**Background**

Schools, gyms and workplaces need somewhere for four people to lock away a bag and a coat in the floor space of one cupboard. The product is a floor-standing four-door locker, one compartment above another, used alone or in rows. Users are hurried and keep damp sports clothes inside.

**Goals**

- Each compartment takes a bag through an opening 340 mm wide and 350 mm high, with 380 mm of depth behind the door.
- Each compartment carries 30 kg without a lasting bend.
- An open door takes a hand leaning down on its free edge with 150 N.
- Doors open at least 120 degrees in a row.
- A locked door moves less than 2 mm at its free edge.
- Nobody can lock their key inside.
- With the doors locked, no door fastening can be undone from outside.
- Keys and pens stay in their own compartment.
- Clothes dry: at least 350 mm² of free air path through the whole column, with no opening into a compartment over 8 mm.
- A damaged door can be changed on site with hand tools.
- The finish survives damp clothes and weekly wiping.

**Constraints**

- 4,000 a year.
- Two side by side fit a 1,000 mm bay; depth at most 550 mm, height at most 2,000 mm.
- Empty mass at most 35 kg.
- Fixed to a wall on site with 6 mm screws and 12 mm washers; withstands a forward pull of 200 N at the top.
- Locks fit the customers' usual hole: 19 mm round with two flats 16 mm apart.
- Doors are ordered in a different colour from the body.
- Factory cost at most €80, locks included.
- The maker is a sheet-metal furniture shop. Its paint oven runs near 200 °C, and it makes many sizes, so tooling for this size alone must be minimal.

## Design

**What the locker has to survive**

The shelf load is 30 kg, taken as 300 N. The hand on an open door matters more for the hinges, because it works on a long lever. The wall fixing sees 200 N at 1,800 mm. Mass and cost both push towards thin sheet, so folds must supply the stiffness.

**Decisions**

1. **Column size: 450 x 450 x 1,800 mm.** The posts and door stops take 37 mm a side, which leaves 376 mm clear. Four doors at a pitch of 429 mm leave at least 394 mm of height. Going to the 2,000 mm limit would add about 2.5 kg and take the coated mass to about its limit, for height nobody needs.

2. **Two sheet thicknesses, two steels.** Doors and front frame are 0.9 mm steel; body and shelves are 0.7 mm. About 3.9 m² at 5.5 kg/m² plus 1.3 m² at 7.1 kg/m² is 31 kg of sheet. Using 0.9 mm throughout gives about 37 kg, over the limit, and costs more steel. Frame, sides, back and top are DC01, which yields near 200 MPa. I estimate 210 MPa in the doors and 215 MPa in the shelf stiffeners, and a 750 N foot on the floor's front edge just passes 200 at the corner reliefs. Doors, shelves, floor and all stiffeners are therefore HC340LA, which yields above 300 MPa; it costs more and springs back further when folded.

3. **A welded front on a riveted body.** A fully welded carcass would stay square, but it goes through the paint line as a 1.8 m box and needs dressing by hand. Separate panels hang flat. Of the joints between panels I weld only those of the front frame, where the door opening must stay true, and rivet the coated panels behind it. The riveted back and five trays brace the column.

4. **The post is also the door stop.** Each upright has a 22 mm face, steps back 20 mm and turns 15 mm into the opening. The doors sit flush in this rebate, and the turned edge blocks a blade from the lock. Its edge is hemmed because arms brush past it. A separate stop strip would add two pieces and their welds.

5. **Hinge pins ahead of the door's face.** A hidden pivot 10 mm inside the face and edge lets the door meet the post at about 110 degrees, short of 120. I put the pin 4.3 mm in front, over the 3.5 mm side gap. The door's edge then moves away from the post, and the swing ends at 202 degrees. The gap holds two 1.5 mm leaves with 0.5 mm between them.

6. **Hinge strength.** The free edge is 401 mm from the pins and the hinges are 286 mm apart, so 150 N gives 150 x 401 / 286 = 210 N sideways at each hinge. The leaves are S355. The pin is 4.5 mm wire, knurled to hold in the upper knuckle and spun over to 6 mm at both ends, so it cannot drop or be drawn out.

7. **Welded to the door, riveted to the post.** The door leaf is spot welded. The frame leaf has two countersunk rivets, covered when the door is shut and open to a drill when it is swung back. This also lets door and hinges take their own colour before they meet the grey frame.

8. **A quarter-turn cam lock.** A slam latch would let a user shut the key inside. I specify a lock that releases its key only when locked. If it is locked with the door open, the cam hits the stop and the door cannot close. The 35 mm cam overlaps the stop by 13.5 mm and runs 1 mm behind it, leaving room for paint and folding scatter.

9. **A deep front edge on the shelves.** With 300 N at mid-span between rivets 428 mm apart, the moment is 32 N·m. A plain 20 mm flange has a section modulus below 90 mm³, so it would see over 350 MPa, more than even HC340LA is sure to bear. Folding the front 35 mm down, 15 mm back and 8 mm up gives about 520 mm³ and 62 MPa in plain bending; I estimate local peaks near 110 MPa. A top-hat stiffener runs front to rear below.

10. **Air through, belongings kept.** Each rail has 40 holes of 2.5 to 6 mm, 580 mm² in all. The floor and each shelf have twenty 5 mm holes at the rear, 393 mm². Door and rail flanges reach to 0.7 mm from the shelf fronts.

**How each family is made**

- Uprights (8,000 a year), backs and stiffeners: punched coil, roll formed; each has one constant section.
- Sides, rails, top, shelves and doors: sheared, turret punched and folded on the brake. Standard tools suit many sizes; corners need relief notches.
- Door corners: flanges meet within 0.2 mm, then are welded and dressed.
- Hinge leaves, 32,000 of each: progressive die, justified because other sizes can share them.
- Lock surround, 16,000: moulded ABS with 2 degrees of draft, fitted after the oven.
- Shared pieces: one rail for top and bottom, one folded tray for shelves and floor, one stiffener for doors and trays.
- Bought: four cam locks with nuts, cams and keys, and 80 blind rivets of 3.2 mm.

**Putting it together**

1. Spot weld two rails between the uprights.
2. Pin the hinges and spin the pin ends. Weld the door corners, then spot weld stiffener and hinges to each door. Tilt the tray stiffeners in and weld them.
3. Powder coat the frame, doors and loose panels.
4. Rivet the hinges to the right upright with the doors swung open. Fit surrounds and locks.
5. Stand top, shelves and floor between the sides and rivet them. Add the back.
6. Slide the front over the body and rivet it.
7. On site, level, join if in a row, and screw to the wall.

**Check against the brief**

- Opening and depth: met; 376 x 394 mm at the smallest, about 420 mm deep behind the lock.
- 30 kg per compartment: met by estimate, and to be tested. I estimate 215 MPa at the stiffener's two rearmost spot welds, against over 300 for HC340LA; DC01, at about 200, would keep a bend there. The rest stays elastic too, with about 2.5 mm of sag.
- 150 N on an open door: not shown yet, and to be tested. Estimates are 320 MPa in the S355 leaves, which yield at 355, and 210 MPa in the door round the welds, with higher local peaks. The door's HC340LA yields above 300, where DC01 would give at about 200; the test must show whether it covers those peaks as well. The DC01 post round the hinge rivets is in neither estimate. Post and peaks must be worked out before release, and backed with plate where they pass yield.
- 120 degrees in a row: met; past 160 degrees even with keys standing in the locks.
- Locked play under 2 mm: met; 1 mm at the cam, under 1.5 mm with pin play.
- Key locked inside: met; the lock is ordered with its key held captive while unlocked.
- Fastenings out of reach: met but for the hinge pins; nuts, cams and hinge rivets lie behind the shut doors. The pin ends stand outside, and their resistance to a punch is to be tested; if they give, they must be welded.
- Keys and pens: met; the slit is 0.7 mm, or about 1.7 mm with a locked door pulled outward. The 5 mm air holes are too narrow for a common pen or a key's head.
- Air: met; 393 mm² at the shelves, about 360 under 0.1 mm of powder, against 350. Largest opening 7 mm, at the wall-screw holes.
- Door change: met; drill four rivets.
- Finish: to be tested.
- Volume: 4,000 a year suits the processes chosen.
- Size: met; 452.6 mm wide over rivet heads, so two take about 905 mm; 459.5 mm deep over hinges and rivets; 1,800 mm high.
- Mass: met; just under 32 kg with every piece counted, and about 33 kg once coated.
- Wall pull: 200 x 1,800 / 1,700 / 2 = 106 N per screw, about 4 MPa in shear round a washer. The washer will not tear through, but the 0.7 mm sheet may dish round it: to be worked out in bending and tested, with a plate added at the holes if it stays dished. The wall is the installer's to judge.
- Lock hole: met; 19.3 mm with flats 16.3 mm apart.
- Door colour: met.
- Cost: not costed; parts and labour must be priced against the €80 before release. Thin body sheet, shared pieces and the lack of springs serve it; the door stays still to be added count against it.
- Tooling and oven: met; this size needs no die of its own, and plastic goes on after coating.

**Weak spots**

- A door forced past its 202 degree stop works on a 17.7 to 1 lever. I estimate that local yielding starts somewhere between 23 and 36 N at the free edge. A stay must be added to end the swing sooner, though it adds cost.
- A person swinging on a door will bend its hinges. The brief asks for 150 N only; I have still to ask the buyer whether that is enough.
- Unanchored, empty and shut, the locker tips at 32 x 9.81 x 0.185 / 1.6 = 36 N pulled at 1,600 mm, so the wall screws are not optional.

I will not release the locker until every test named above is passed and every open point settled.

design.py (build123d, millimetres) builds the pieces and their assembly, and ends with product, the parts list, where each made piece names the folder of its shop programs. Its other words: bodies: what moves as one, the first standing still; joins: how the copies of a body hold; joints: a tree, each at 0 in the pose drawn; after: joints that move first; holds_by: the pair that keeps a setting, or hand, or load; stops: copies that meet at the end of a range; order: each copy with the way it comes from, and how far; show: about six seconds of the product at work; set: formed after fitting; carries: the load of its use; yearly: how many are made in a year; spec: the ratings, loads, sizes and flows of such a product; turn: leaves its place by turning.

FILE: design.py
"""Four-door steel locker: a welded frame on a riveted body, with flush doors and cam locks."""
from math import asin, atan2, cos, degrees, hypot, radians, sin, tan

from build123d import *


HEIGHT, WIDTH, DEPTH = 1800, 450, 450
FRAME_T, BODY_T = 0.9, 0.7  # frame and doors; body and shelves
BEND_R = 1  # inside every fold
FRAME_R = BEND_R + FRAME_T  # outside the frame's folds
FRAME_NOTCH, BODY_NOTCH = FRAME_R + 0.5, BEND_R + BODY_T + 0.5  # corner reliefs
RIVET_D, RIVET_HEAD, RIVET_CROWN, RIVET_BULB, MANDREL_D = 3.2, 6.7, 1.3, 4.6, 2  # ISO 15979 blind rivet
RIVET_HOLE, FLOAT_HOLE = 3.5, 3.8  # under a rivet's blind end; in the sheets over it, for folding scatter
SINK_ANGLE = 120  # ISO 15980 countersunk blind rivet
COATS, FIT = 0.2, 0.4  # room for the powder between riveted sheets; with play, where the frame slides over the body
SLIT = 0.7  # in front of a shelf, too narrow for a card
JOIN_HOLE = 6
SPARE_HOLE = 5.5  # for bolting on a sloping top or a stand
ANCHOR_HOLE, ANCHOR_XS, ANCHOR_Z = 7, (-150, 150), 1700  # for two 6 mm wall screws, in line with the top door's opening

# Frame
UPRIGHT_W, UPRIGHT_D = 22, 50
REBATE, LIP = 20, 15  # depth and width of the door stop
HEM_L, HEM_T = 7, 3 * FRAME_T  # the stop's edge is hemmed, as arms brush past it
OPENING = WIDTH - 2 * UPRIGHT_W
TRAY_FRONT = REBATE + HEM_T + FIT  # the shelves lie just behind the stops
SILL_W, SILL_D = OPENING - 2 * (LIP + 2), TRAY_FRONT - SLIT  # rails and doors reach between the stops to the shelves
RAIL_H, RAIL_INSET = 38, 2
RAIL_TAB, RAIL_D = 15, 40  # weld tabs and deep flange
RAIL_Z = RAIL_INSET + RAIL_H / 2
VENT_DS = (2.5, 3, 4, 5, 6)  # columns, from the rail's end inward
VENT_EDGE, VENT_WEB, VENT_ROWS, VENT_PITCH = 9.5, 6.25, 4, 8
VENT_XS = [OPENING / 2 - VENT_EDGE - i * VENT_WEB - sum(VENT_DS[:i]) - (d - VENT_DS[0]) / 2 for i, d in enumerate(VENT_DS)]

# Doors
DOORS, PITCH, DOOR_GAP, SIDE_GAP = 4, 429, 2, 3.5
DOOR_W, DOOR_H = OPENING - 2 * SIDE_GAP, PITCH - DOOR_GAP
DOOR_D, DOOR_RETURN = REBATE - 1, 9  # only the lock edge reaches the rebate
WELD_GAP = 0.2  # where the door's flanges meet; each corner is TIG welded and dressed
DOOR_ZS = [HEIGHT / 2 + ((DOORS - 1) / 2 - i) * PITCH for i in range(DOORS)]
HAT_L, HAT_W, HAT_CROWN, HAT_H = 415, 70, 40, 12  # stiffener of doors and shelves

# Body
BODY_W = WIDTH - 2 * (FRAME_T + FIT)  # over the sides
BODY_H = HEIGHT - RAIL_INSET - FRAME_T - FIT
BACK_FLANGE = 20
SIDE_FRONT, SIDE_REAR = TRAY_FRONT - COATS - BODY_T, DEPTH - 2
SIDE_FLANGE, FOOT = 19.5, 15  # the side's front flange and its base return
TRAY_W, TRAY_REAR, TRAY_H = BODY_W - 2 * (BODY_T + COATS), DEPTH - BODY_T - COATS, 20
NOSE_H, NOSE_RETURN, NOSE_LIP = 35, 15, 8  # a shelf's front is folded three times
AIR_D, AIR_AT, AIR_PITCH, AIR_HOLES = 5, (125, 425), 15, 10  # two groups at the rear of each shelf let the air rise
TRAY_L, TRAY_Y = TRAY_REAR - TRAY_FRONT, (TRAY_FRONT + TRAY_REAR) / 2
FOOT_Z, FLOOR_Z, TOP_Z = 10, 38, BODY_H - TRAY_H / 2  # rivet lines
SHELF_ZS = [z - PITCH / 2 for z in DOOR_ZS[:-1]]
TRAY_ZS = [TOP_Z, *SHELF_ZS, FLOOR_Z]
SEAM_ZS = [FOOT_Z, SHELF_ZS[0] - PITCH / 3, SHELF_ZS[-1] + PITCH / 3]
JOIN_ZS = [SHELF_ZS[0] + PITCH / 3, SHELF_ZS[-1] - PITCH / 3]  # inside the top and bottom compartments
FRONT_Y, REAR_Y = 38, DEPTH - BACK_FLANGE / 2
TRAY_YS, SPARE_YS = (115, 287), (200, 350)
SIDE_RIVETS = [(y, z) for y in TRAY_YS for z in (TOP_Z, FLOOR_Z)] + [(TRAY_YS[1], SHELF_ZS[-1])]
NOSE_X = (BODY_W - SIDE_FLANGE) / 2  # rivets through the sides' front flanges
CROSS_XS, RAIL_Y = (-110, 110), 32  # rivets through the back and the top rail

# Hinges
HINGE_L, KNUCKLE_L, HINGE_Z = 56, 14, 143
LEAF_T, PIN_D, KNURL_D, KNURL_L, PIN_POINT = 1.5, 4.5, 4.9, 10, 0.5
PIN_PLAY, KNUCKLE_PLAY = 0.3, 0.5
SPUN_D, SPUN_H, SPUN_RIM = 6, 0.8, 0.3  # the pin's ends, spun over the knuckles
SWAGE, CURL = 35, 300  # the swage centres the knuckle over the door gap
LEAF_RIVET_Y, LEAF_RIVET_Z, JIG_HOLE = 9.5, 21, 3  # a riveter's 20 mm nose passes knuckle and stop
HINGE_X, HINGE_Y = (OPENING - SIDE_GAP) / 2, -4.3
HINGE_ZS = [z + s * HINGE_Z for z in DOOR_ZS for s in (1, -1)]
LEAF_RIVET_ZS = [z + s * LEAF_RIVET_Z for z in HINGE_ZS for s in (1, -1)]
LEAF_END = DOOR_D - BEND_R - HINGE_Y
CORNER = (WIDTH / 2 - FRAME_R - HINGE_X, FRAME_R - HINGE_Y)  # the upright's outer fold ends the swing
SWING = 180 + degrees(atan2(CORNER[1], CORNER[0]) + asin((-HINGE_Y - FRAME_R) / hypot(*CORNER)))

LOCK_EDGE = 33
LOCK_X = LOCK_EDGE - DOOR_W / 2
LOCK_D, LOCK_FLAT, LOCK_L, LOCK_PLAY = 19, 16, 25, 0.3
LOCK_HEAD, LOCK_HEAD_H, PLUG_D, KEYWAY = 23, 2.5, 13, (2.3, 7.8, 16)
NUT_AF, NUT_H, DRIVE_AF, LOCK_PITCH = 22, 3, 7, 1
SCREW_D, SCREW_L, SCREW_HEAD_H, SCREW_PITCH = 4, 10, 3.1, 0.7  # ISO 7045 M4 x 10
SCREW_DEPTH = SCREW_L + 2 * SCREW_PITCH
CAM_L, CAM_W, CAM_T, CAM_Z = 35, 16, 2, -LOCK_L - 0.2
DISC_D, DISC_H, DISC_AT = 60, 3, (31, 16)
RING_D, RING_H, RING_BORE, RING_R = 30, 4, 24.5, 0.8
FIELD_D, FIELD_FOOT, FIELD_DEPTH = 35, 7, 0.4  # recess for the locker's number
WALL, DRAFT, ROOT_R = 2, 2, 0.5
SEAT = 1.5  # under the lock's head; leaves the cam 1 mm behind the stop, for coat and folding scatter


def folded(t, *corners, hem=0):
    """Section of a sheet, t thick, whose middle runs through the corners; hem turns its end back, 1 left or -1 right."""
    with BuildSketch() as section:
        with BuildLine():
            FilletPolyline(*corners, radius=BEND_R + t / 2)
            if hem:
                way = (Vector(corners[-1]) - Vector(corners[-2])).normalized()
                turn = JernArc(corners[-1], way, (HEM_T - t) / 2, 180 * hem)
                Line(turn @ 1, turn @ 1 - way * HEM_L)
        trace(line_width=t)
    return section.sketch


def channel(t, width, first, second, lips=(0, 0)):
    """Section of a channel by its outside sizes: web on y = 0, two legs, and their lips turned in."""
    x, h = (width - t) / 2, t / 2
    left = [(lips[0] - width / 2, first - h), (-x, first - h)] if lips[0] else [(-x, first)]
    right = [(x, second - h), (width / 2 - lips[1], second - h)] if lips[1] else [(x, second)]
    return folded(t, *left, (-x, h), (x, h), *right)


def seam_holes(y):
    """Rivet and joining holes down a flange that laps a side."""
    with BuildSketch() as holes:
        with Locations([(y, z) for z in TRAY_ZS + SEAM_ZS]):
            Circle(FLOAT_HOLE / 2)
        with Locations([(y, z) for z in JOIN_ZS]):
            Circle(JOIN_HOLE / 2)
    return Plane.YZ * holes.sketch


def double_d(play=0):
    with BuildSketch() as outline:
        Circle((LOCK_D + play) / 2)
        Rectangle(2 * LOCK_D, LOCK_FLAT + play, mode=Mode.INTERSECT)
    return outline.sketch


# Planes for the sections
ACROSS = Plane(origin=(0, 0, 0), x_dir=(0, 0, 1), z_dir=(-1, 0, 0))  # x up, y to the rear
DOWN = Plane(origin=(0, 0, 0), x_dir=(1, 0, 0), z_dir=(0, 1, 0))  # x to the right, y down
ALONG = Plane(origin=(0, 0, 0), x_dir=(0, 1, 0), z_dir=(-1, 0, 0))  # x to the rear, y down
REARWARD = (Align.CENTER, Align.MIN, Align.CENTER)


def make_upright(hand):
    """Rebated channel, about its outer front corner; hand is 1 on the right and -1 on the left."""
    h, lip_y = FRAME_T / 2, REBATE + HEM_T - FRAME_T / 2
    corners = [(h, UPRIGHT_D), (h, h), (UPRIGHT_W - h, h), (UPRIGHT_W - h, lip_y), (UPRIGHT_W + LIP - HEM_T / 2, lip_y)]
    with BuildPart() as upright:
        extrude(folded(FRAME_T, *[(-hand * x, y) for x, y in corners], hem=hand), HEIGHT, dir=(0, 0, 1))
        extrude(seam_holes(FRONT_Y), FRAME_T, both=True, mode=Mode.SUBTRACT)
        if hand == 1:
            with BuildSketch(Plane.YZ.offset(-UPRIGHT_W)):
                with Locations([(LEAF_RIVET_Y, z) for z in LEAF_RIVET_ZS]):
                    Circle(RIVET_HOLE / 2)
            extrude(amount=FRAME_T, mode=Mode.SUBTRACT)
    return upright.part


def make_hinge_upright():
    return make_upright(1)


def make_lock_upright():
    return make_upright(-1)


def make_rail():
    """Its deep flange laps the top; the bottom rail is turned over, with that flange just clear of the floor."""
    with BuildPart() as rail:
        extrude(ACROSS * channel(FRAME_T, RAIL_H, REBATE, REBATE), OPENING / 2 - FRAME_NOTCH, both=True)
        extrude(channel(FRAME_T, OPENING, RAIL_TAB, RAIL_TAB), RAIL_H / 2 - FRAME_NOTCH, both=True)
        for s, depth in ((1, RAIL_D), (-1, SILL_D)):
            with Locations((0, REBATE, s * (RAIL_H - FRAME_T) / 2)):
                Box(SILL_W, depth - REBATE, FRAME_T, align=REARWARD)
        with Locations([(x, RAIL_Y, RAIL_H / 2) for x in CROSS_XS]):
            Hole(FLOAT_HOLE / 2, FRAME_T)
        with BuildSketch(Plane.XZ):
            for x, d in zip(VENT_XS, VENT_DS):
                with GridLocations(2 * x, VENT_PITCH, 2, VENT_ROWS):
                    Circle(d / 2)
        extrude(amount=-FRAME_T, mode=Mode.SUBTRACT)
    return rail.part


def make_side(hand):
    """Its front flange closes the hollow upright and carries the shelves' fronts."""
    h = BODY_T / 2
    with BuildPart() as side:
        foot = folded(BODY_T, (-hand * h, BODY_H), (-hand * h, h), (-hand * FOOT, h))
        extrude(Plane.XZ.offset(-SIDE_REAR) * foot, SIDE_REAR - SIDE_FRONT - BODY_NOTCH, dir=(0, -1, 0))
        front = folded(BODY_T, (-hand * h, SIDE_REAR), (-hand * h, SIDE_FRONT + h), (-hand * SIDE_FLANGE, SIDE_FRONT + h))
        extrude(Pos(0, 0, BODY_NOTCH) * front, BODY_H - BODY_NOTCH, dir=(0, 0, 1))
        with BuildSketch(Plane.YZ):
            with Locations(SIDE_RIVETS + [(y, z) for y in (FRONT_Y, REAR_Y) for z in TRAY_ZS]):
                Circle(FLOAT_HOLE / 2)
            for d, zs in ((RIVET_HOLE, SEAM_ZS), (JOIN_HOLE, JOIN_ZS)):
                with Locations([(y, z) for y in (FRONT_Y, REAR_Y) for z in zs]):
                    Circle(d / 2)
            with Locations([(y, z) for y in SPARE_YS for z in (TOP_Z, FLOOR_Z)]):
                Circle(SPARE_HOLE / 2)
        extrude(amount=BODY_T, both=True, mode=Mode.SUBTRACT)
        with Locations([facing((hand * (NOSE_X - BODY_W / 2), SIDE_FRONT, z), (0, -1, 0)) for z in TRAY_ZS]):
            Hole(FLOAT_HOLE / 2, BODY_T)
    return side.part


def make_right_side():
    return make_side(1)


def make_left_side():
    return make_side(-1)


def make_back():
    """Its flanges wrap the sides, and its lower edge stays off the floor."""
    with BuildPart() as back:
        section = channel(BODY_T, WIDTH, BACK_FLANGE, BACK_FLANGE)
        extrude(Pos(0, 0, RAIL_INSET) * Rot(0, 0, 180) * section, BODY_H - RAIL_INSET, dir=(0, 0, 1))
        extrude(seam_holes(REAR_Y - DEPTH), WIDTH, both=True, mode=Mode.SUBTRACT)
        with BuildSketch(Plane.XZ):
            with Locations([(x, z) for x in CROSS_XS for z in TRAY_ZS]):
                Circle(FLOAT_HOLE / 2)
            with Locations([(x, ANCHOR_Z) for x in ANCHOR_XS]):
                Circle(ANCHOR_HOLE / 2)
        extrude(amount=BODY_T, mode=Mode.SUBTRACT)
    return back.part


def make_tray(*nose):
    """Four flanges folded down, the front one through the corners of nose; z = 0 is their rivet line."""
    h, deck = BODY_T / 2, Pos(0, 0, TRAY_H / 2)
    section = folded(BODY_T, (TRAY_REAR - h, TRAY_H), (TRAY_REAR - h, h), (TRAY_FRONT + h, h), *[(TRAY_FRONT + y, z) for y, z in nose])
    with BuildPart() as tray:
        extrude(deck * (DOWN.offset(TRAY_Y) * channel(BODY_T, TRAY_W, TRAY_H, TRAY_H)), TRAY_L / 2 - BODY_NOTCH, both=True)
        extrude(deck * (ALONG * section), TRAY_W / 2 - BODY_NOTCH, both=True)
        with BuildSketch(Plane.YZ):
            with Locations([(y, 0) for y in (FRONT_Y, *TRAY_YS, REAR_Y)]):
                Circle(RIVET_HOLE / 2)
            with Locations([(y, 0) for y in SPARE_YS]):
                Circle(SPARE_HOLE / 2)
        extrude(amount=WIDTH, both=True, mode=Mode.SUBTRACT)
        for y, xs in ((TRAY_FRONT, (-NOSE_X, NOSE_X)), (TRAY_REAR, CROSS_XS)):
            with Locations([facing((x, y, 0), (0, 1, 0)) for x in xs]):
                Hole(RIVET_HOLE / 2, BODY_T)
    return tray.part


def make_shelf():
    h = BODY_T / 2
    with BuildPart() as shelf:
        add(make_tray((h, NOSE_H - h), (NOSE_RETURN - h, NOSE_H - h), (NOSE_RETURN - h, NOSE_H - NOSE_LIP)))
        with Locations([(s * AIR_AT[0], AIR_AT[1], TRAY_H / 2) for s in (1, -1)]):
            with GridLocations(AIR_PITCH, 0, AIR_HOLES, 1):
                Hole(AIR_D / 2, BODY_T)
    return shelf.part


def make_top():
    with BuildPart() as top:
        add(make_tray((BODY_T / 2, TRAY_H)))
        with Locations([(x, RAIL_Y, TRAY_H / 2) for x in CROSS_XS]):
            Hole(RIVET_HOLE / 2, BODY_T)
    return top.part


def make_door():
    """Top and bottom are folded once, the sides twice; the welded corners pass the hinges' load into the whole rim."""
    sides = channel(FRAME_T, DOOR_W, REBATE, DOOR_D, (DOOR_RETURN, DOOR_RETURN))
    ends = ACROSS * channel(FRAME_T, DOOR_H, DOOR_D, DOOR_D)
    with BuildPart() as door:
        for section, length in ((sides, DOOR_H), (ends, DOOR_W)):
            extrude(section, length / 2 - FRAME_NOTCH, both=True)
            flanges = section.split(Plane.ZX.offset(FRAME_NOTCH))
            extrude(flanges, length / 2 - FRAME_T - WELD_GAP, both=True)
        with Locations([(0, DOOR_D, s * (DOOR_H - FRAME_T) / 2) for s in (1, -1)]):
            Box(SILL_W, SILL_D - DOOR_D, FRAME_T, align=REARWARD)
        extrude(Plane.XZ * Pos(LOCK_X, 0) * double_d(LOCK_PLAY), FRAME_T, both=True, mode=Mode.SUBTRACT)
    return door.part


def make_stiffener():
    h = BODY_T / 2
    half = [(HAT_W / 2, h), (HAT_CROWN / 2 - h, h), (HAT_CROWN / 2 - h, HAT_H - h)]
    with BuildPart() as stiffener:
        extrude(folded(BODY_T, *half, *[(-x, y) for x, y in reversed(half)]), HAT_L / 2, both=True)
    return stiffener.part


def leaf_section():
    """The frame leaf about the pin's axis, and the y at which its flat plate begins."""
    r, a = (PIN_D + PIN_PLAY + LEAF_T) / 2, radians(SWAGE)
    neck = (r * cos(a) - r * (1 - cos(a)) - (SIDE_GAP - LEAF_T) / 2) / sin(a)
    with BuildSketch() as section:
        with BuildLine():
            curl = CenterArc((0, 0), r, SWAGE - CURL, CURL)
            slant = PolarLine(curl @ 1, neck, 90 + SWAGE)
            swage = JernArc(slant @ 1, slant % 1, r, -SWAGE)
            Line(swage @ 1, ((swage @ 1).X, LEAF_END))
        trace(line_width=LEAF_T)
    return section.sketch, (swage @ 1).Y


def make_leaf(*gaps):
    """A plate with a pilot hole, its knuckle cut away at each of gaps (z, length)."""
    section, root = leaf_section()
    with BuildPart() as leaf:
        extrude(section, HINGE_L / 2, both=True)
        with BuildSketch(Plane.YZ):
            for z, length in gaps:
                with Locations((root + LEAF_T, z)):
                    RectangleRounded(LEAF_END, length, LEAF_T / 2, align=(Align.MAX, Align.CENTER))
            with Locations((LEAF_RIVET_Y - HINGE_Y, 0)):
                Circle(JIG_HOLE / 2)
        extrude(amount=LEAF_END, both=True, mode=Mode.SUBTRACT)
    return leaf.part


def make_frame_leaf():
    """Countersunk, so that the door leaf closes over its rivets."""
    with BuildPart() as leaf:
        add(make_leaf((0, HINGE_L - 2 * KNUCKLE_L)))
        with Locations([facing((SIDE_GAP / 2 - LEAF_T, LEAF_RIVET_Y - HINGE_Y, s * LEAF_RIVET_Z), (-1, 0, 0)) for s in (1, -1)]):
            CounterSinkHole(RIVET_HOLE / 2, RIVET_HEAD / 2, LEAF_T, SINK_ANGLE)
    return leaf.part


def make_door_leaf():
    """Four spot welds hold it against peeling: two at its ends, 6 behind the door's face, and two between them at 13.5."""
    return mirror(make_leaf(*[(s * HINGE_L / 2, 2 * (KNUCKLE_L + KNUCKLE_PLAY)) for s in (1, -1)]), Plane.YZ)


def pin_profile(end):
    """Half section of the shank, from -end to end."""
    r, knurl = PIN_D / 2, HINGE_L / 2 - KNURL_L
    return [(0, -end), (r, -end), (r, knurl - PIN_POINT), (KNURL_D / 2, knurl), (KNURL_D / 2, end), (0, end)]


def make_hinge_pin():
    end = HINGE_L / 2
    crown = [(0, 0), (SPUN_D / 2, 0), (SPUN_D / 2, SPUN_RIM), (PIN_D / 2 - PIN_POINT, SPUN_H), (0, SPUN_H)]
    with BuildPart() as pin:
        with BuildSketch(Plane.XZ):
            with Locations((0, end)):
                Polygon(*crown, align=None)
            mirror(about=Plane.XZ)
            Polygon(*pin_profile(end), align=None)
        revolve(axis=Axis.Z)
    return pin.part


def make_lock_surround():
    """Number disc and lock collar in one; the barrel's flats keep it from turning."""
    with BuildPart() as surround:
        with BuildSketch():
            with Locations(DISC_AT):
                Circle(DISC_D / 2)
        extrude(amount=DISC_H, taper=DRAFT)
        fillet(surround.edges().group_by(Axis.Z)[-1], WALL)
        with BuildSketch(Plane.XY.offset(DISC_H)):
            with Locations(DISC_AT):
                Circle(FIELD_D / 2)
            with Locations((DISC_AT[0], DISC_AT[1] - FIELD_FOOT)):
                Rectangle(FIELD_D, FIELD_D, align=(Align.CENTER, Align.MAX), mode=Mode.SUBTRACT)
        extrude(amount=-FIELD_DEPTH, mode=Mode.SUBTRACT)
        with BuildSketch():
            Circle(RING_D / 2)
        extrude(amount=RING_H, taper=DRAFT)
        with BuildSketch(Plane.XY.offset(SEAT)):
            Circle(RING_BORE / 2)
        extrude(amount=RING_H, taper=-DRAFT, mode=Mode.SUBTRACT)
        fillet(surround.edges(Select.LAST).group_by(Axis.Z)[0], ROOT_R)
        fillet(surround.edges().group_by(Axis.Z)[-1], RING_R)
        with BuildSketch():  # cored from behind
            with Locations(DISC_AT):
                Circle(DISC_D / 2 - WALL)
            Circle(RING_D / 2, mode=Mode.SUBTRACT)
        extrude(amount=DISC_H - WALL, mode=Mode.SUBTRACT)
        fillet(surround.edges(Select.LAST).group_by(Axis.Z)[-1], ROOT_R)
        extrude(double_d(LOCK_PLAY), SEAT, mode=Mode.SUBTRACT)
    return surround.part


def make_lock_barrel():
    with BuildPart() as barrel:
        extrude(double_d(), -LOCK_L)
        Cylinder(LOCK_HEAD / 2, LOCK_HEAD_H, align=(Align.CENTER, Align.CENTER, Align.MIN))
        chamfer(barrel.edges().group_by(Axis.Z)[-1], 1.5)
        Hole(PLUG_D / 2 + 0.05)
    return barrel.part


def make_lock_plug():
    with BuildPart() as plug:
        with BuildSketch(Plane.XY.offset(CAM_Z)):
            Circle(PLUG_D / 2)
        extrude(amount=LOCK_HEAD_H - CAM_Z)
        with BuildSketch(Plane.XY.offset(CAM_Z)):  # square drive, just short of the cam's thickness
            Rectangle(DRIVE_AF, DRIVE_AF)
        extrude(amount=0.2 - CAM_T)
        with Locations((0, 0, LOCK_HEAD_H)):
            Box(*KEYWAY, align=(Align.CENTER, Align.CENTER, Align.MAX), mode=Mode.SUBTRACT)
        with Locations(Plane.YX.offset(CAM_T - CAM_Z)):
            Hole(SCREW_D / 2, SCREW_DEPTH)
    return plug.part


def make_lock_cam():
    with BuildPart() as cam:
        with BuildSketch(Plane.XY.offset(CAM_Z)) as outline:
            Rectangle(CAM_L, CAM_W, align=(Align.MIN, Align.CENTER))
            fillet(outline.vertices().group_by(Axis.X)[-1], 3)
            Circle(CAM_W / 2)
            Rectangle(DRIVE_AF + 0.05, DRIVE_AF + 0.05, mode=Mode.SUBTRACT)
        extrude(amount=-CAM_T)
    return cam.part


def make_lock_nut():
    with BuildPart() as nut:
        with BuildSketch():
            RegularPolygon(NUT_AF / 2, 6, major_radius=False)
            Circle(LOCK_D / 2, mode=Mode.SUBTRACT)
        extrude(amount=-NUT_H)
    return nut.part

def make_cam_screw():
    with BuildPart() as screw:
        Cylinder(SCREW_D, SCREW_HEAD_H, align=(Align.CENTER, Align.CENTER, Align.MIN))
        fillet(screw.edges().group_by(Axis.Z)[-1], 1.5)
        with Locations((0, 0, SCREW_HEAD_H)):
            for angle in (0, 90):
                Box(SCREW_D, 1, 4, rotation=(0, 0, angle), mode=Mode.SUBTRACT)
        Cylinder(SCREW_D / 2, SCREW_L, align=(Align.CENTER, Align.CENTER, Align.MAX))
    return screw.part

def make_rivet(grip, sunk=False):
    """Blind rivet as set, with a dome or a countersunk head."""
    r, bulb, bore = RIVET_D / 2, RIVET_BULB / 2, MANDREL_D / 2  # body and mandrel stub are one solid
    sink = (RIVET_HEAD / 2 - r) / tan(radians(SINK_ANGLE / 2)) if sunk else 0
    with BuildPart() as rivet:
        with BuildSketch(Plane.XZ):
            with BuildLine():
                Polyline((RIVET_HEAD / 2, 0), (r, -sink), (r, -grip), (bulb, -grip), (bulb, -grip - r), (r, -grip - RIVET_D),
                         (0, -grip - RIVET_D), (0, -sink), (bore, -sink), (bore, 0 if sunk else RIVET_CROWN))
                if sunk:
                    Line((bore, 0), (RIVET_HEAD / 2, 0))
                else:
                    TangentArc((bore, RIVET_CROWN), (RIVET_HEAD / 2, 0), tangent=(1, 0))
            make_face()
        revolve(axis=Axis.Z)
    return rivet.part


def facing(at, way):
    return Plane(origin=at, z_dir=way).location


def on_sides(half_width, points):
    return [facing((s * half_width, y, z), (s, 0, 0)) for s in (1, -1) for y, z in points]


def on_door(z, y):
    """On the lock's axis, facing out, with x toward the lock upright."""
    return Plane(origin=(LOCK_X, y, z), x_dir=(-1, 0, 0), z_dir=(0, -1, 0)).location


# Rivets, by the stack of sheets that they clamp
PANEL_AT = [facing((s * NOSE_X, SIDE_FRONT, z), (0, -1, 0)) for s in (1, -1) for z in TRAY_ZS] + on_sides(BODY_W / 2, SIDE_RIVETS)
BACK_AT = [facing((x, DEPTH, z), (0, 1, 0)) for x in CROSS_XS for z in TRAY_ZS]
CORNER_AT = on_sides(WIDTH / 2, [(REAR_Y, z) for z in TRAY_ZS])
SHELF_AT = on_sides(WIDTH / 2, [(FRONT_Y, z) for z in TRAY_ZS])
FRAME_AT = on_sides(WIDTH / 2, [(y, z) for y in (FRONT_Y, REAR_Y) for z in SEAM_ZS])
FRAME_AT += [Pos(x, RAIL_Y, HEIGHT - RAIL_INSET) for x in CROSS_XS]
HINGE_AT = [facing((OPENING / 2 - LEAF_T, LEAF_RIVET_Y, z), (-1, 0, 0)) for z in LEAF_RIVET_ZS]

if __name__ == "__main__":
    rail, shelf, door, stiffener = make_rail(), make_shelf(), make_door(), make_stiffener()
    frame_leaf, door_leaf, pin = make_frame_leaf(), make_door_leaf(), make_hinge_pin()
    surround, barrel, plug = make_lock_surround(), make_lock_barrel(), make_lock_plug()
    nut, cam, screw = make_lock_nut(), make_lock_cam(), make_cam_screw()
    panel_rivet, corner_rivet = make_rivet(COATS + 2 * BODY_T), make_rivet(FRAME_T + FIT + COATS + 2 * BODY_T)
    frame_rivet, hinge_rivet = make_rivet(FRAME_T + FIT + BODY_T), make_rivet(FRAME_T + LEAF_T, sunk=True)
    assembly = Compound(children=[
        Pos(WIDTH / 2, 0, 0) * make_hinge_upright(),  # Hinge upright-1
        Pos(-WIDTH / 2, 0, 0) * make_lock_upright(),  # Lock upright-1
        Pos(0, 0, HEIGHT - RAIL_Z) * rail,  # Rail-1
        Pos(0, 0, RAIL_Z) * Rot(0, 180, 0) * rail,  # Rail-2
        Pos(BODY_W / 2, 0, 0) * make_right_side(),  # Right side-1
        Pos(-BODY_W / 2, 0, 0) * make_left_side(),  # Left side-1
        Pos(0, DEPTH, 0) * make_back(),  # Back-1
        Pos(0, 0, TOP_Z) * make_top(),  # Top-1
        *[Pos(0, 0, z) * shelf for z in SHELF_ZS],  # Shelf
        Pos(0, 0, FLOOR_Z) * shelf,  # Floor-1
        *[Pos(0, TRAY_Y, z + TRAY_H / 2 - BODY_T) * Rot(-90, 0, 0) * stiffener for z in TRAY_ZS[1:]],  # Shelf stiffener
        *[Pos(0, 0, z) * door for z in DOOR_ZS],  # Door
        *[Pos(0, FRAME_T, z) * stiffener for z in DOOR_ZS],  # Door stiffener
        *[Pos(HINGE_X, HINGE_Y, z) * frame_leaf for z in HINGE_ZS],  # Frame leaf
        *[Pos(HINGE_X, HINGE_Y, z) * door_leaf for z in HINGE_ZS],  # Door leaf
        *[Pos(HINGE_X, HINGE_Y, z) * pin for z in HINGE_ZS],  # Hinge pin
        *[on_door(z, 0) * Rot(0, 0, 180) * surround for z in DOOR_ZS],  # Lock surround
        *[on_door(z, -SEAT) * barrel for z in DOOR_ZS],  # Lock barrel
        *[on_door(z, -SEAT) * plug for z in DOOR_ZS],  # Lock plug
        *[on_door(z, -SEAT) * cam for z in DOOR_ZS],  # Lock cam
        *[on_door(z, FRAME_T) * nut for z in DOOR_ZS],  # Lock nut
        *[facing((LOCK_X, CAM_T - CAM_Z - SEAT, z), (0, 1, 0)) * screw for z in DOOR_ZS],  # Cam screw
        *[at * panel_rivet for at in PANEL_AT + BACK_AT],  # Panel rivet
        *[at * corner_rivet for at in CORNER_AT],  # Corner rivet
        *[at * frame_rivet for at in FRAME_AT],  # Frame rivet
        *[at * corner_rivet for at in SHELF_AT],  # Shelf rivet
        *[at * hinge_rivet for at in HINGE_AT],  # Hinge rivet
    ])


def copies(name, count, first=1):
    return [f"{name}-{i}" for i in range(first, first + count)]


def put(names, way, travel):
    return {"put": names, "from": way, "travel": travel}


def riveting(name, places, first=1):
    """One step for each face that the rivets are set from."""
    ways = [tuple(round(c) for c in Plane(at).z_dir) for at in places]
    return [put([f"{name}-{i}" for i, w in enumerate(ways, first) if w == way], way, 10) for way in dict.fromkeys(ways)]


def made(folder, finish, material="steel DC01"):
    return {"folder": folder, "material": material, "finish": finish}


def thread(male, d, pitch, start, end):
    return [{"male": male, "d": d, "pitch": pitch, "from": [0, 0, start], "to": [0, 0, end]}]


GREY, GREEN = "#c8d1cc paint", "#65bd55 paint"
LOCK = "locker cam lock, 19 mm double-D barrel 25 long, quarter turn, key held captive while unlocked, with 2 keys"
LEAF_STEEL = "structural steel S355"  # the cold-forming grade S355MC
STRONG_STEEL = "steel HC340LA"  # for doors, shelves and stiffeners, where DC01 would yield
RIVET = {"bought": "ISO 15979 blind rivet 3.2 x 6, dome head, steel", "material": "mild steel", "finish": "zinc steel", "grams": 0.6, "set": True}
NUMBERS = range(1, DOORS + 1)
HINGES = {n: (2 * n - 1, 2 * n) for n in NUMBERS}
TRAYS = ["Top-1", *copies("Shelf", DOORS - 1), "Floor-1"]
FRONT, REAR, LEFT, RIGHT = [0, -1, 0], [0, 1, 0], [-1, 0, 0], [1, 0, 0]

product = {
    "name": "Four-door steel locker",
    "yearly": 4000,
    "pieces": {
        "Hinge upright": made("hinge_upright", GREY),
        "Lock upright": made("lock_upright", GREY),
        "Rail": made("rail", GREY),
        "Right side": made("right_side", GREY),
        "Left side": made("left_side", GREY),
        "Back": made("back", GREY),
        "Top": made("top", GREY),
        "Shelf": made("shelf", GREY, STRONG_STEEL),
        "Floor": made("shelf", GREY, STRONG_STEEL),
        "Shelf stiffener": made("stiffener", GREY, STRONG_STEEL),
        "Door": made("door", GREEN, STRONG_STEEL),
        "Door stiffener": made("stiffener", GREEN, STRONG_STEEL),
        "Frame leaf": made("frame_leaf", GREEN, LEAF_STEEL),
        "Door leaf": made("door_leaf", GREEN, LEAF_STEEL),
        "Hinge pin": made("hinge_pin", "zinc steel", "cold-heading steel C10C") | {"set": True},
        "Lock surround": made("lock_surround", "#cacac8 plastic", "ABS"),
        "Lock barrel": {"bought": LOCK, "material": "zinc die-cast", "finish": "chrome", "grams": 25,
                        "threads": thread(True, LOCK_D, LOCK_PITCH, 0, -LOCK_L)},
        "Lock plug": {"bought": LOCK, "material": "zinc die-cast", "finish": "chrome", "grams": 20,
                      "threads": thread(False, SCREW_D, SCREW_PITCH, CAM_Z - CAM_T, CAM_Z - CAM_T + SCREW_DEPTH)},
        "Lock cam": {"bought": "cam 35 x 16 x 2, supplied with the cam lock", "material": "mild steel", "finish": "zinc steel", "grams": 10},
        "Lock nut": {"bought": "nut M19 x 1, supplied with the cam lock", "material": "mild steel", "finish": "zinc steel", "grams": 3,
                     "threads": thread(False, LOCK_D, LOCK_PITCH, 0, -NUT_H)},
        "Cam screw": {"bought": "ISO7045 M4x10"},  # comes with the lock and has a locking patch
        **{f"{kind} rivet": RIVET for kind in ("Panel", "Corner", "Frame", "Shelf")},
        "Hinge rivet": RIVET | {"bought": "ISO 15980 blind rivet 3.2 x 6, countersunk head, steel"},
    },
    "bodies": {
        "body": ["Back-1"],
        **{f"door {n}": [f"{p}-{n}" for p in ("Door", "Door stiffener", "Lock surround", "Lock barrel", "Lock nut")]
           + [f"Door leaf-{i}" for i in HINGES[n]] for n in NUMBERS},
        **{f"plug {n}": [f"{p}-{n}" for p in ("Lock plug", "Lock cam", "Cam screw")] for n in NUMBERS},
    },
    "joins": [  # the welds between pieces are spot welds
        *[[r, f"{u} upright-1", "weld"] for r in copies("Rail", 2) for u in ("Hinge", "Lock")],
        *[[f"Shelf stiffener-{n}", TRAYS[n], "weld"] for n in NUMBERS],
        *[[f"Door stiffener-{n}", f"Door-{n}", "weld"] for n in NUMBERS],
        *[[f"Door leaf-{i}", f"Door-{n}", "weld"] for n in NUMBERS for i in HINGES[n]],
        *[[f"Hinge pin-{i}", f"Frame leaf-{i}", how] for n in NUMBERS for i in HINGES[n] for how in ("press", "stake")],
    ],
    "joints": [
        *[{"name": f"swing {n}", "type": "hinge", "on": "body", "moves": f"door {n}", "at": [HINGE_X, HINGE_Y, z],
           "axis": [0, 0, 1], "range": [0, SWING], "after": {f"lock {n}": 90}} for n, z in zip(NUMBERS, DOOR_ZS)],
        # The key turns the plug; the lock's own wafers hold it and its stop washer ends the turn, all undrawn
        *[{"name": f"lock {n}", "type": "hinge", "on": f"door {n}", "moves": f"plug {n}", "at": [LOCK_X, 0, z],
           "axis": FRONT, "range": [0, 90], "holds_by": [f"Lock plug-{n}", f"Lock barrel-{n}"]} for n, z in zip(NUMBERS, DOOR_ZS)],
    ],
    "stops": [
        *[{"joint": f"swing {n}", "at": 0, "between": [f"Door-{n}", "Lock upright-1"]} for n in NUMBERS],
        *[{"joint": f"swing {n}", "at": SWING, "between": [f"Door-{n}", "Hinge upright-1"]} for n in NUMBERS],
    ],
    "order": [
        *[{"group": f"shelf {n}", "steps": [
            {"put": [TRAYS[n]]},
            {"put": [f"Shelf stiffener-{n}"], "path": [[0, NOSE_RETURN, 0], [0, 0, -50]],
             "turn": {"at": [0, TRAY_Y - HAT_L / 2, TRAY_ZS[n] + TRAY_H / 2], "axis": LEFT, "angle": 5}}]} for n in NUMBERS],
        *[{"group": f"hinge {i}", "steps": [
            {"put": [f"Frame leaf-{i}"]},
            put([f"Door leaf-{i}"], LEFT, 10),
            put([f"Hinge pin-{i}"], [0, 0, 1], HINGE_L + 5)]} for n in NUMBERS for i in HINGES[n]],
        *[{"group": f"door {n}", "steps": [
            {"put": [f"Door-{n}"]},
            put([f"Door stiffener-{n}"], REAR, 25),
            *[put([f"@hinge {i}"], RIGHT, 10) for i in HINGES[n]]]} for n in NUMBERS],  # welded on with the frame leaves swung open
        {"group": "front", "steps": [
            {"put": ["Hinge upright-1"]},
            put(copies("Rail", 2), FRONT, 40),
            put(["Lock upright-1"], LEFT, 20),  # all weldments and loose panels are coated before the next step
            *[put([f"@door {n}"], FRONT, 40) for n in NUMBERS],
            *riveting("Hinge rivet", HINGE_AT),  # with the doors swung open
            put(copies("Lock surround", DOORS), FRONT, 10),
            *[put([f"Lock barrel-{n}", f"Lock plug-{n}"], FRONT, 40) for n in NUMBERS],
            *[put(copies(p, DOORS), REAR, 40) for p in ("Lock nut", "Lock cam", "Cam screw")]]},
        {"put": ["Left side-1"]},
        *[put([tray], RIGHT, 20) for tray in ["Top-1"] + [f"@shelf {n}" for n in NUMBERS]],
        put(["Right side-1"], RIGHT, 20),
        *riveting("Panel rivet", PANEL_AT),
        put(["Back-1"], REAR, 30),
        *riveting("Panel rivet", BACK_AT, len(PANEL_AT) + 1),
        *riveting("Corner rivet", CORNER_AT),
        put(["@front"], FRONT, 60),
        *riveting("Shelf rivet", SHELF_AT),
        *riveting("Frame rivet", FRAME_AT),
    ],
    "show": [
        {"move": {"lock 1": 90, "lock 3": 90}, "seconds": 0.8},
        {"move": {"swing 1": 115, "swing 3": 70}, "seconds": 1.8},
        {"move": {"lock 1": 0}, "seconds": 0.5},
        {"move": {"lock 1": 90}, "seconds": 0.5},
        {"move": {"swing 1": 0, "swing 3": 0}, "seconds": 1.8},
        {"move": {"lock 1": 0, "lock 3": 0}, "seconds": 0.8},
    ],
    "carries": [{"on": [tray], "newtons": 300} for tray in TRAYS[1:]],  # 30 kg in each compartment
    # It stands on its base; on site two screws through the back keep it from being pulled over
    "spec": {"size": [WIDTH, DEPTH, HEIGHT], "grams": 30000,
             "loads": [{"on": "Door-1", "newtons": 150, "way": [0, 0, -1], "at": [-DOOR_W / 2, DOOR_D / 2, DOOR_ZS[0]]}]},  # a hand leans on a door
}
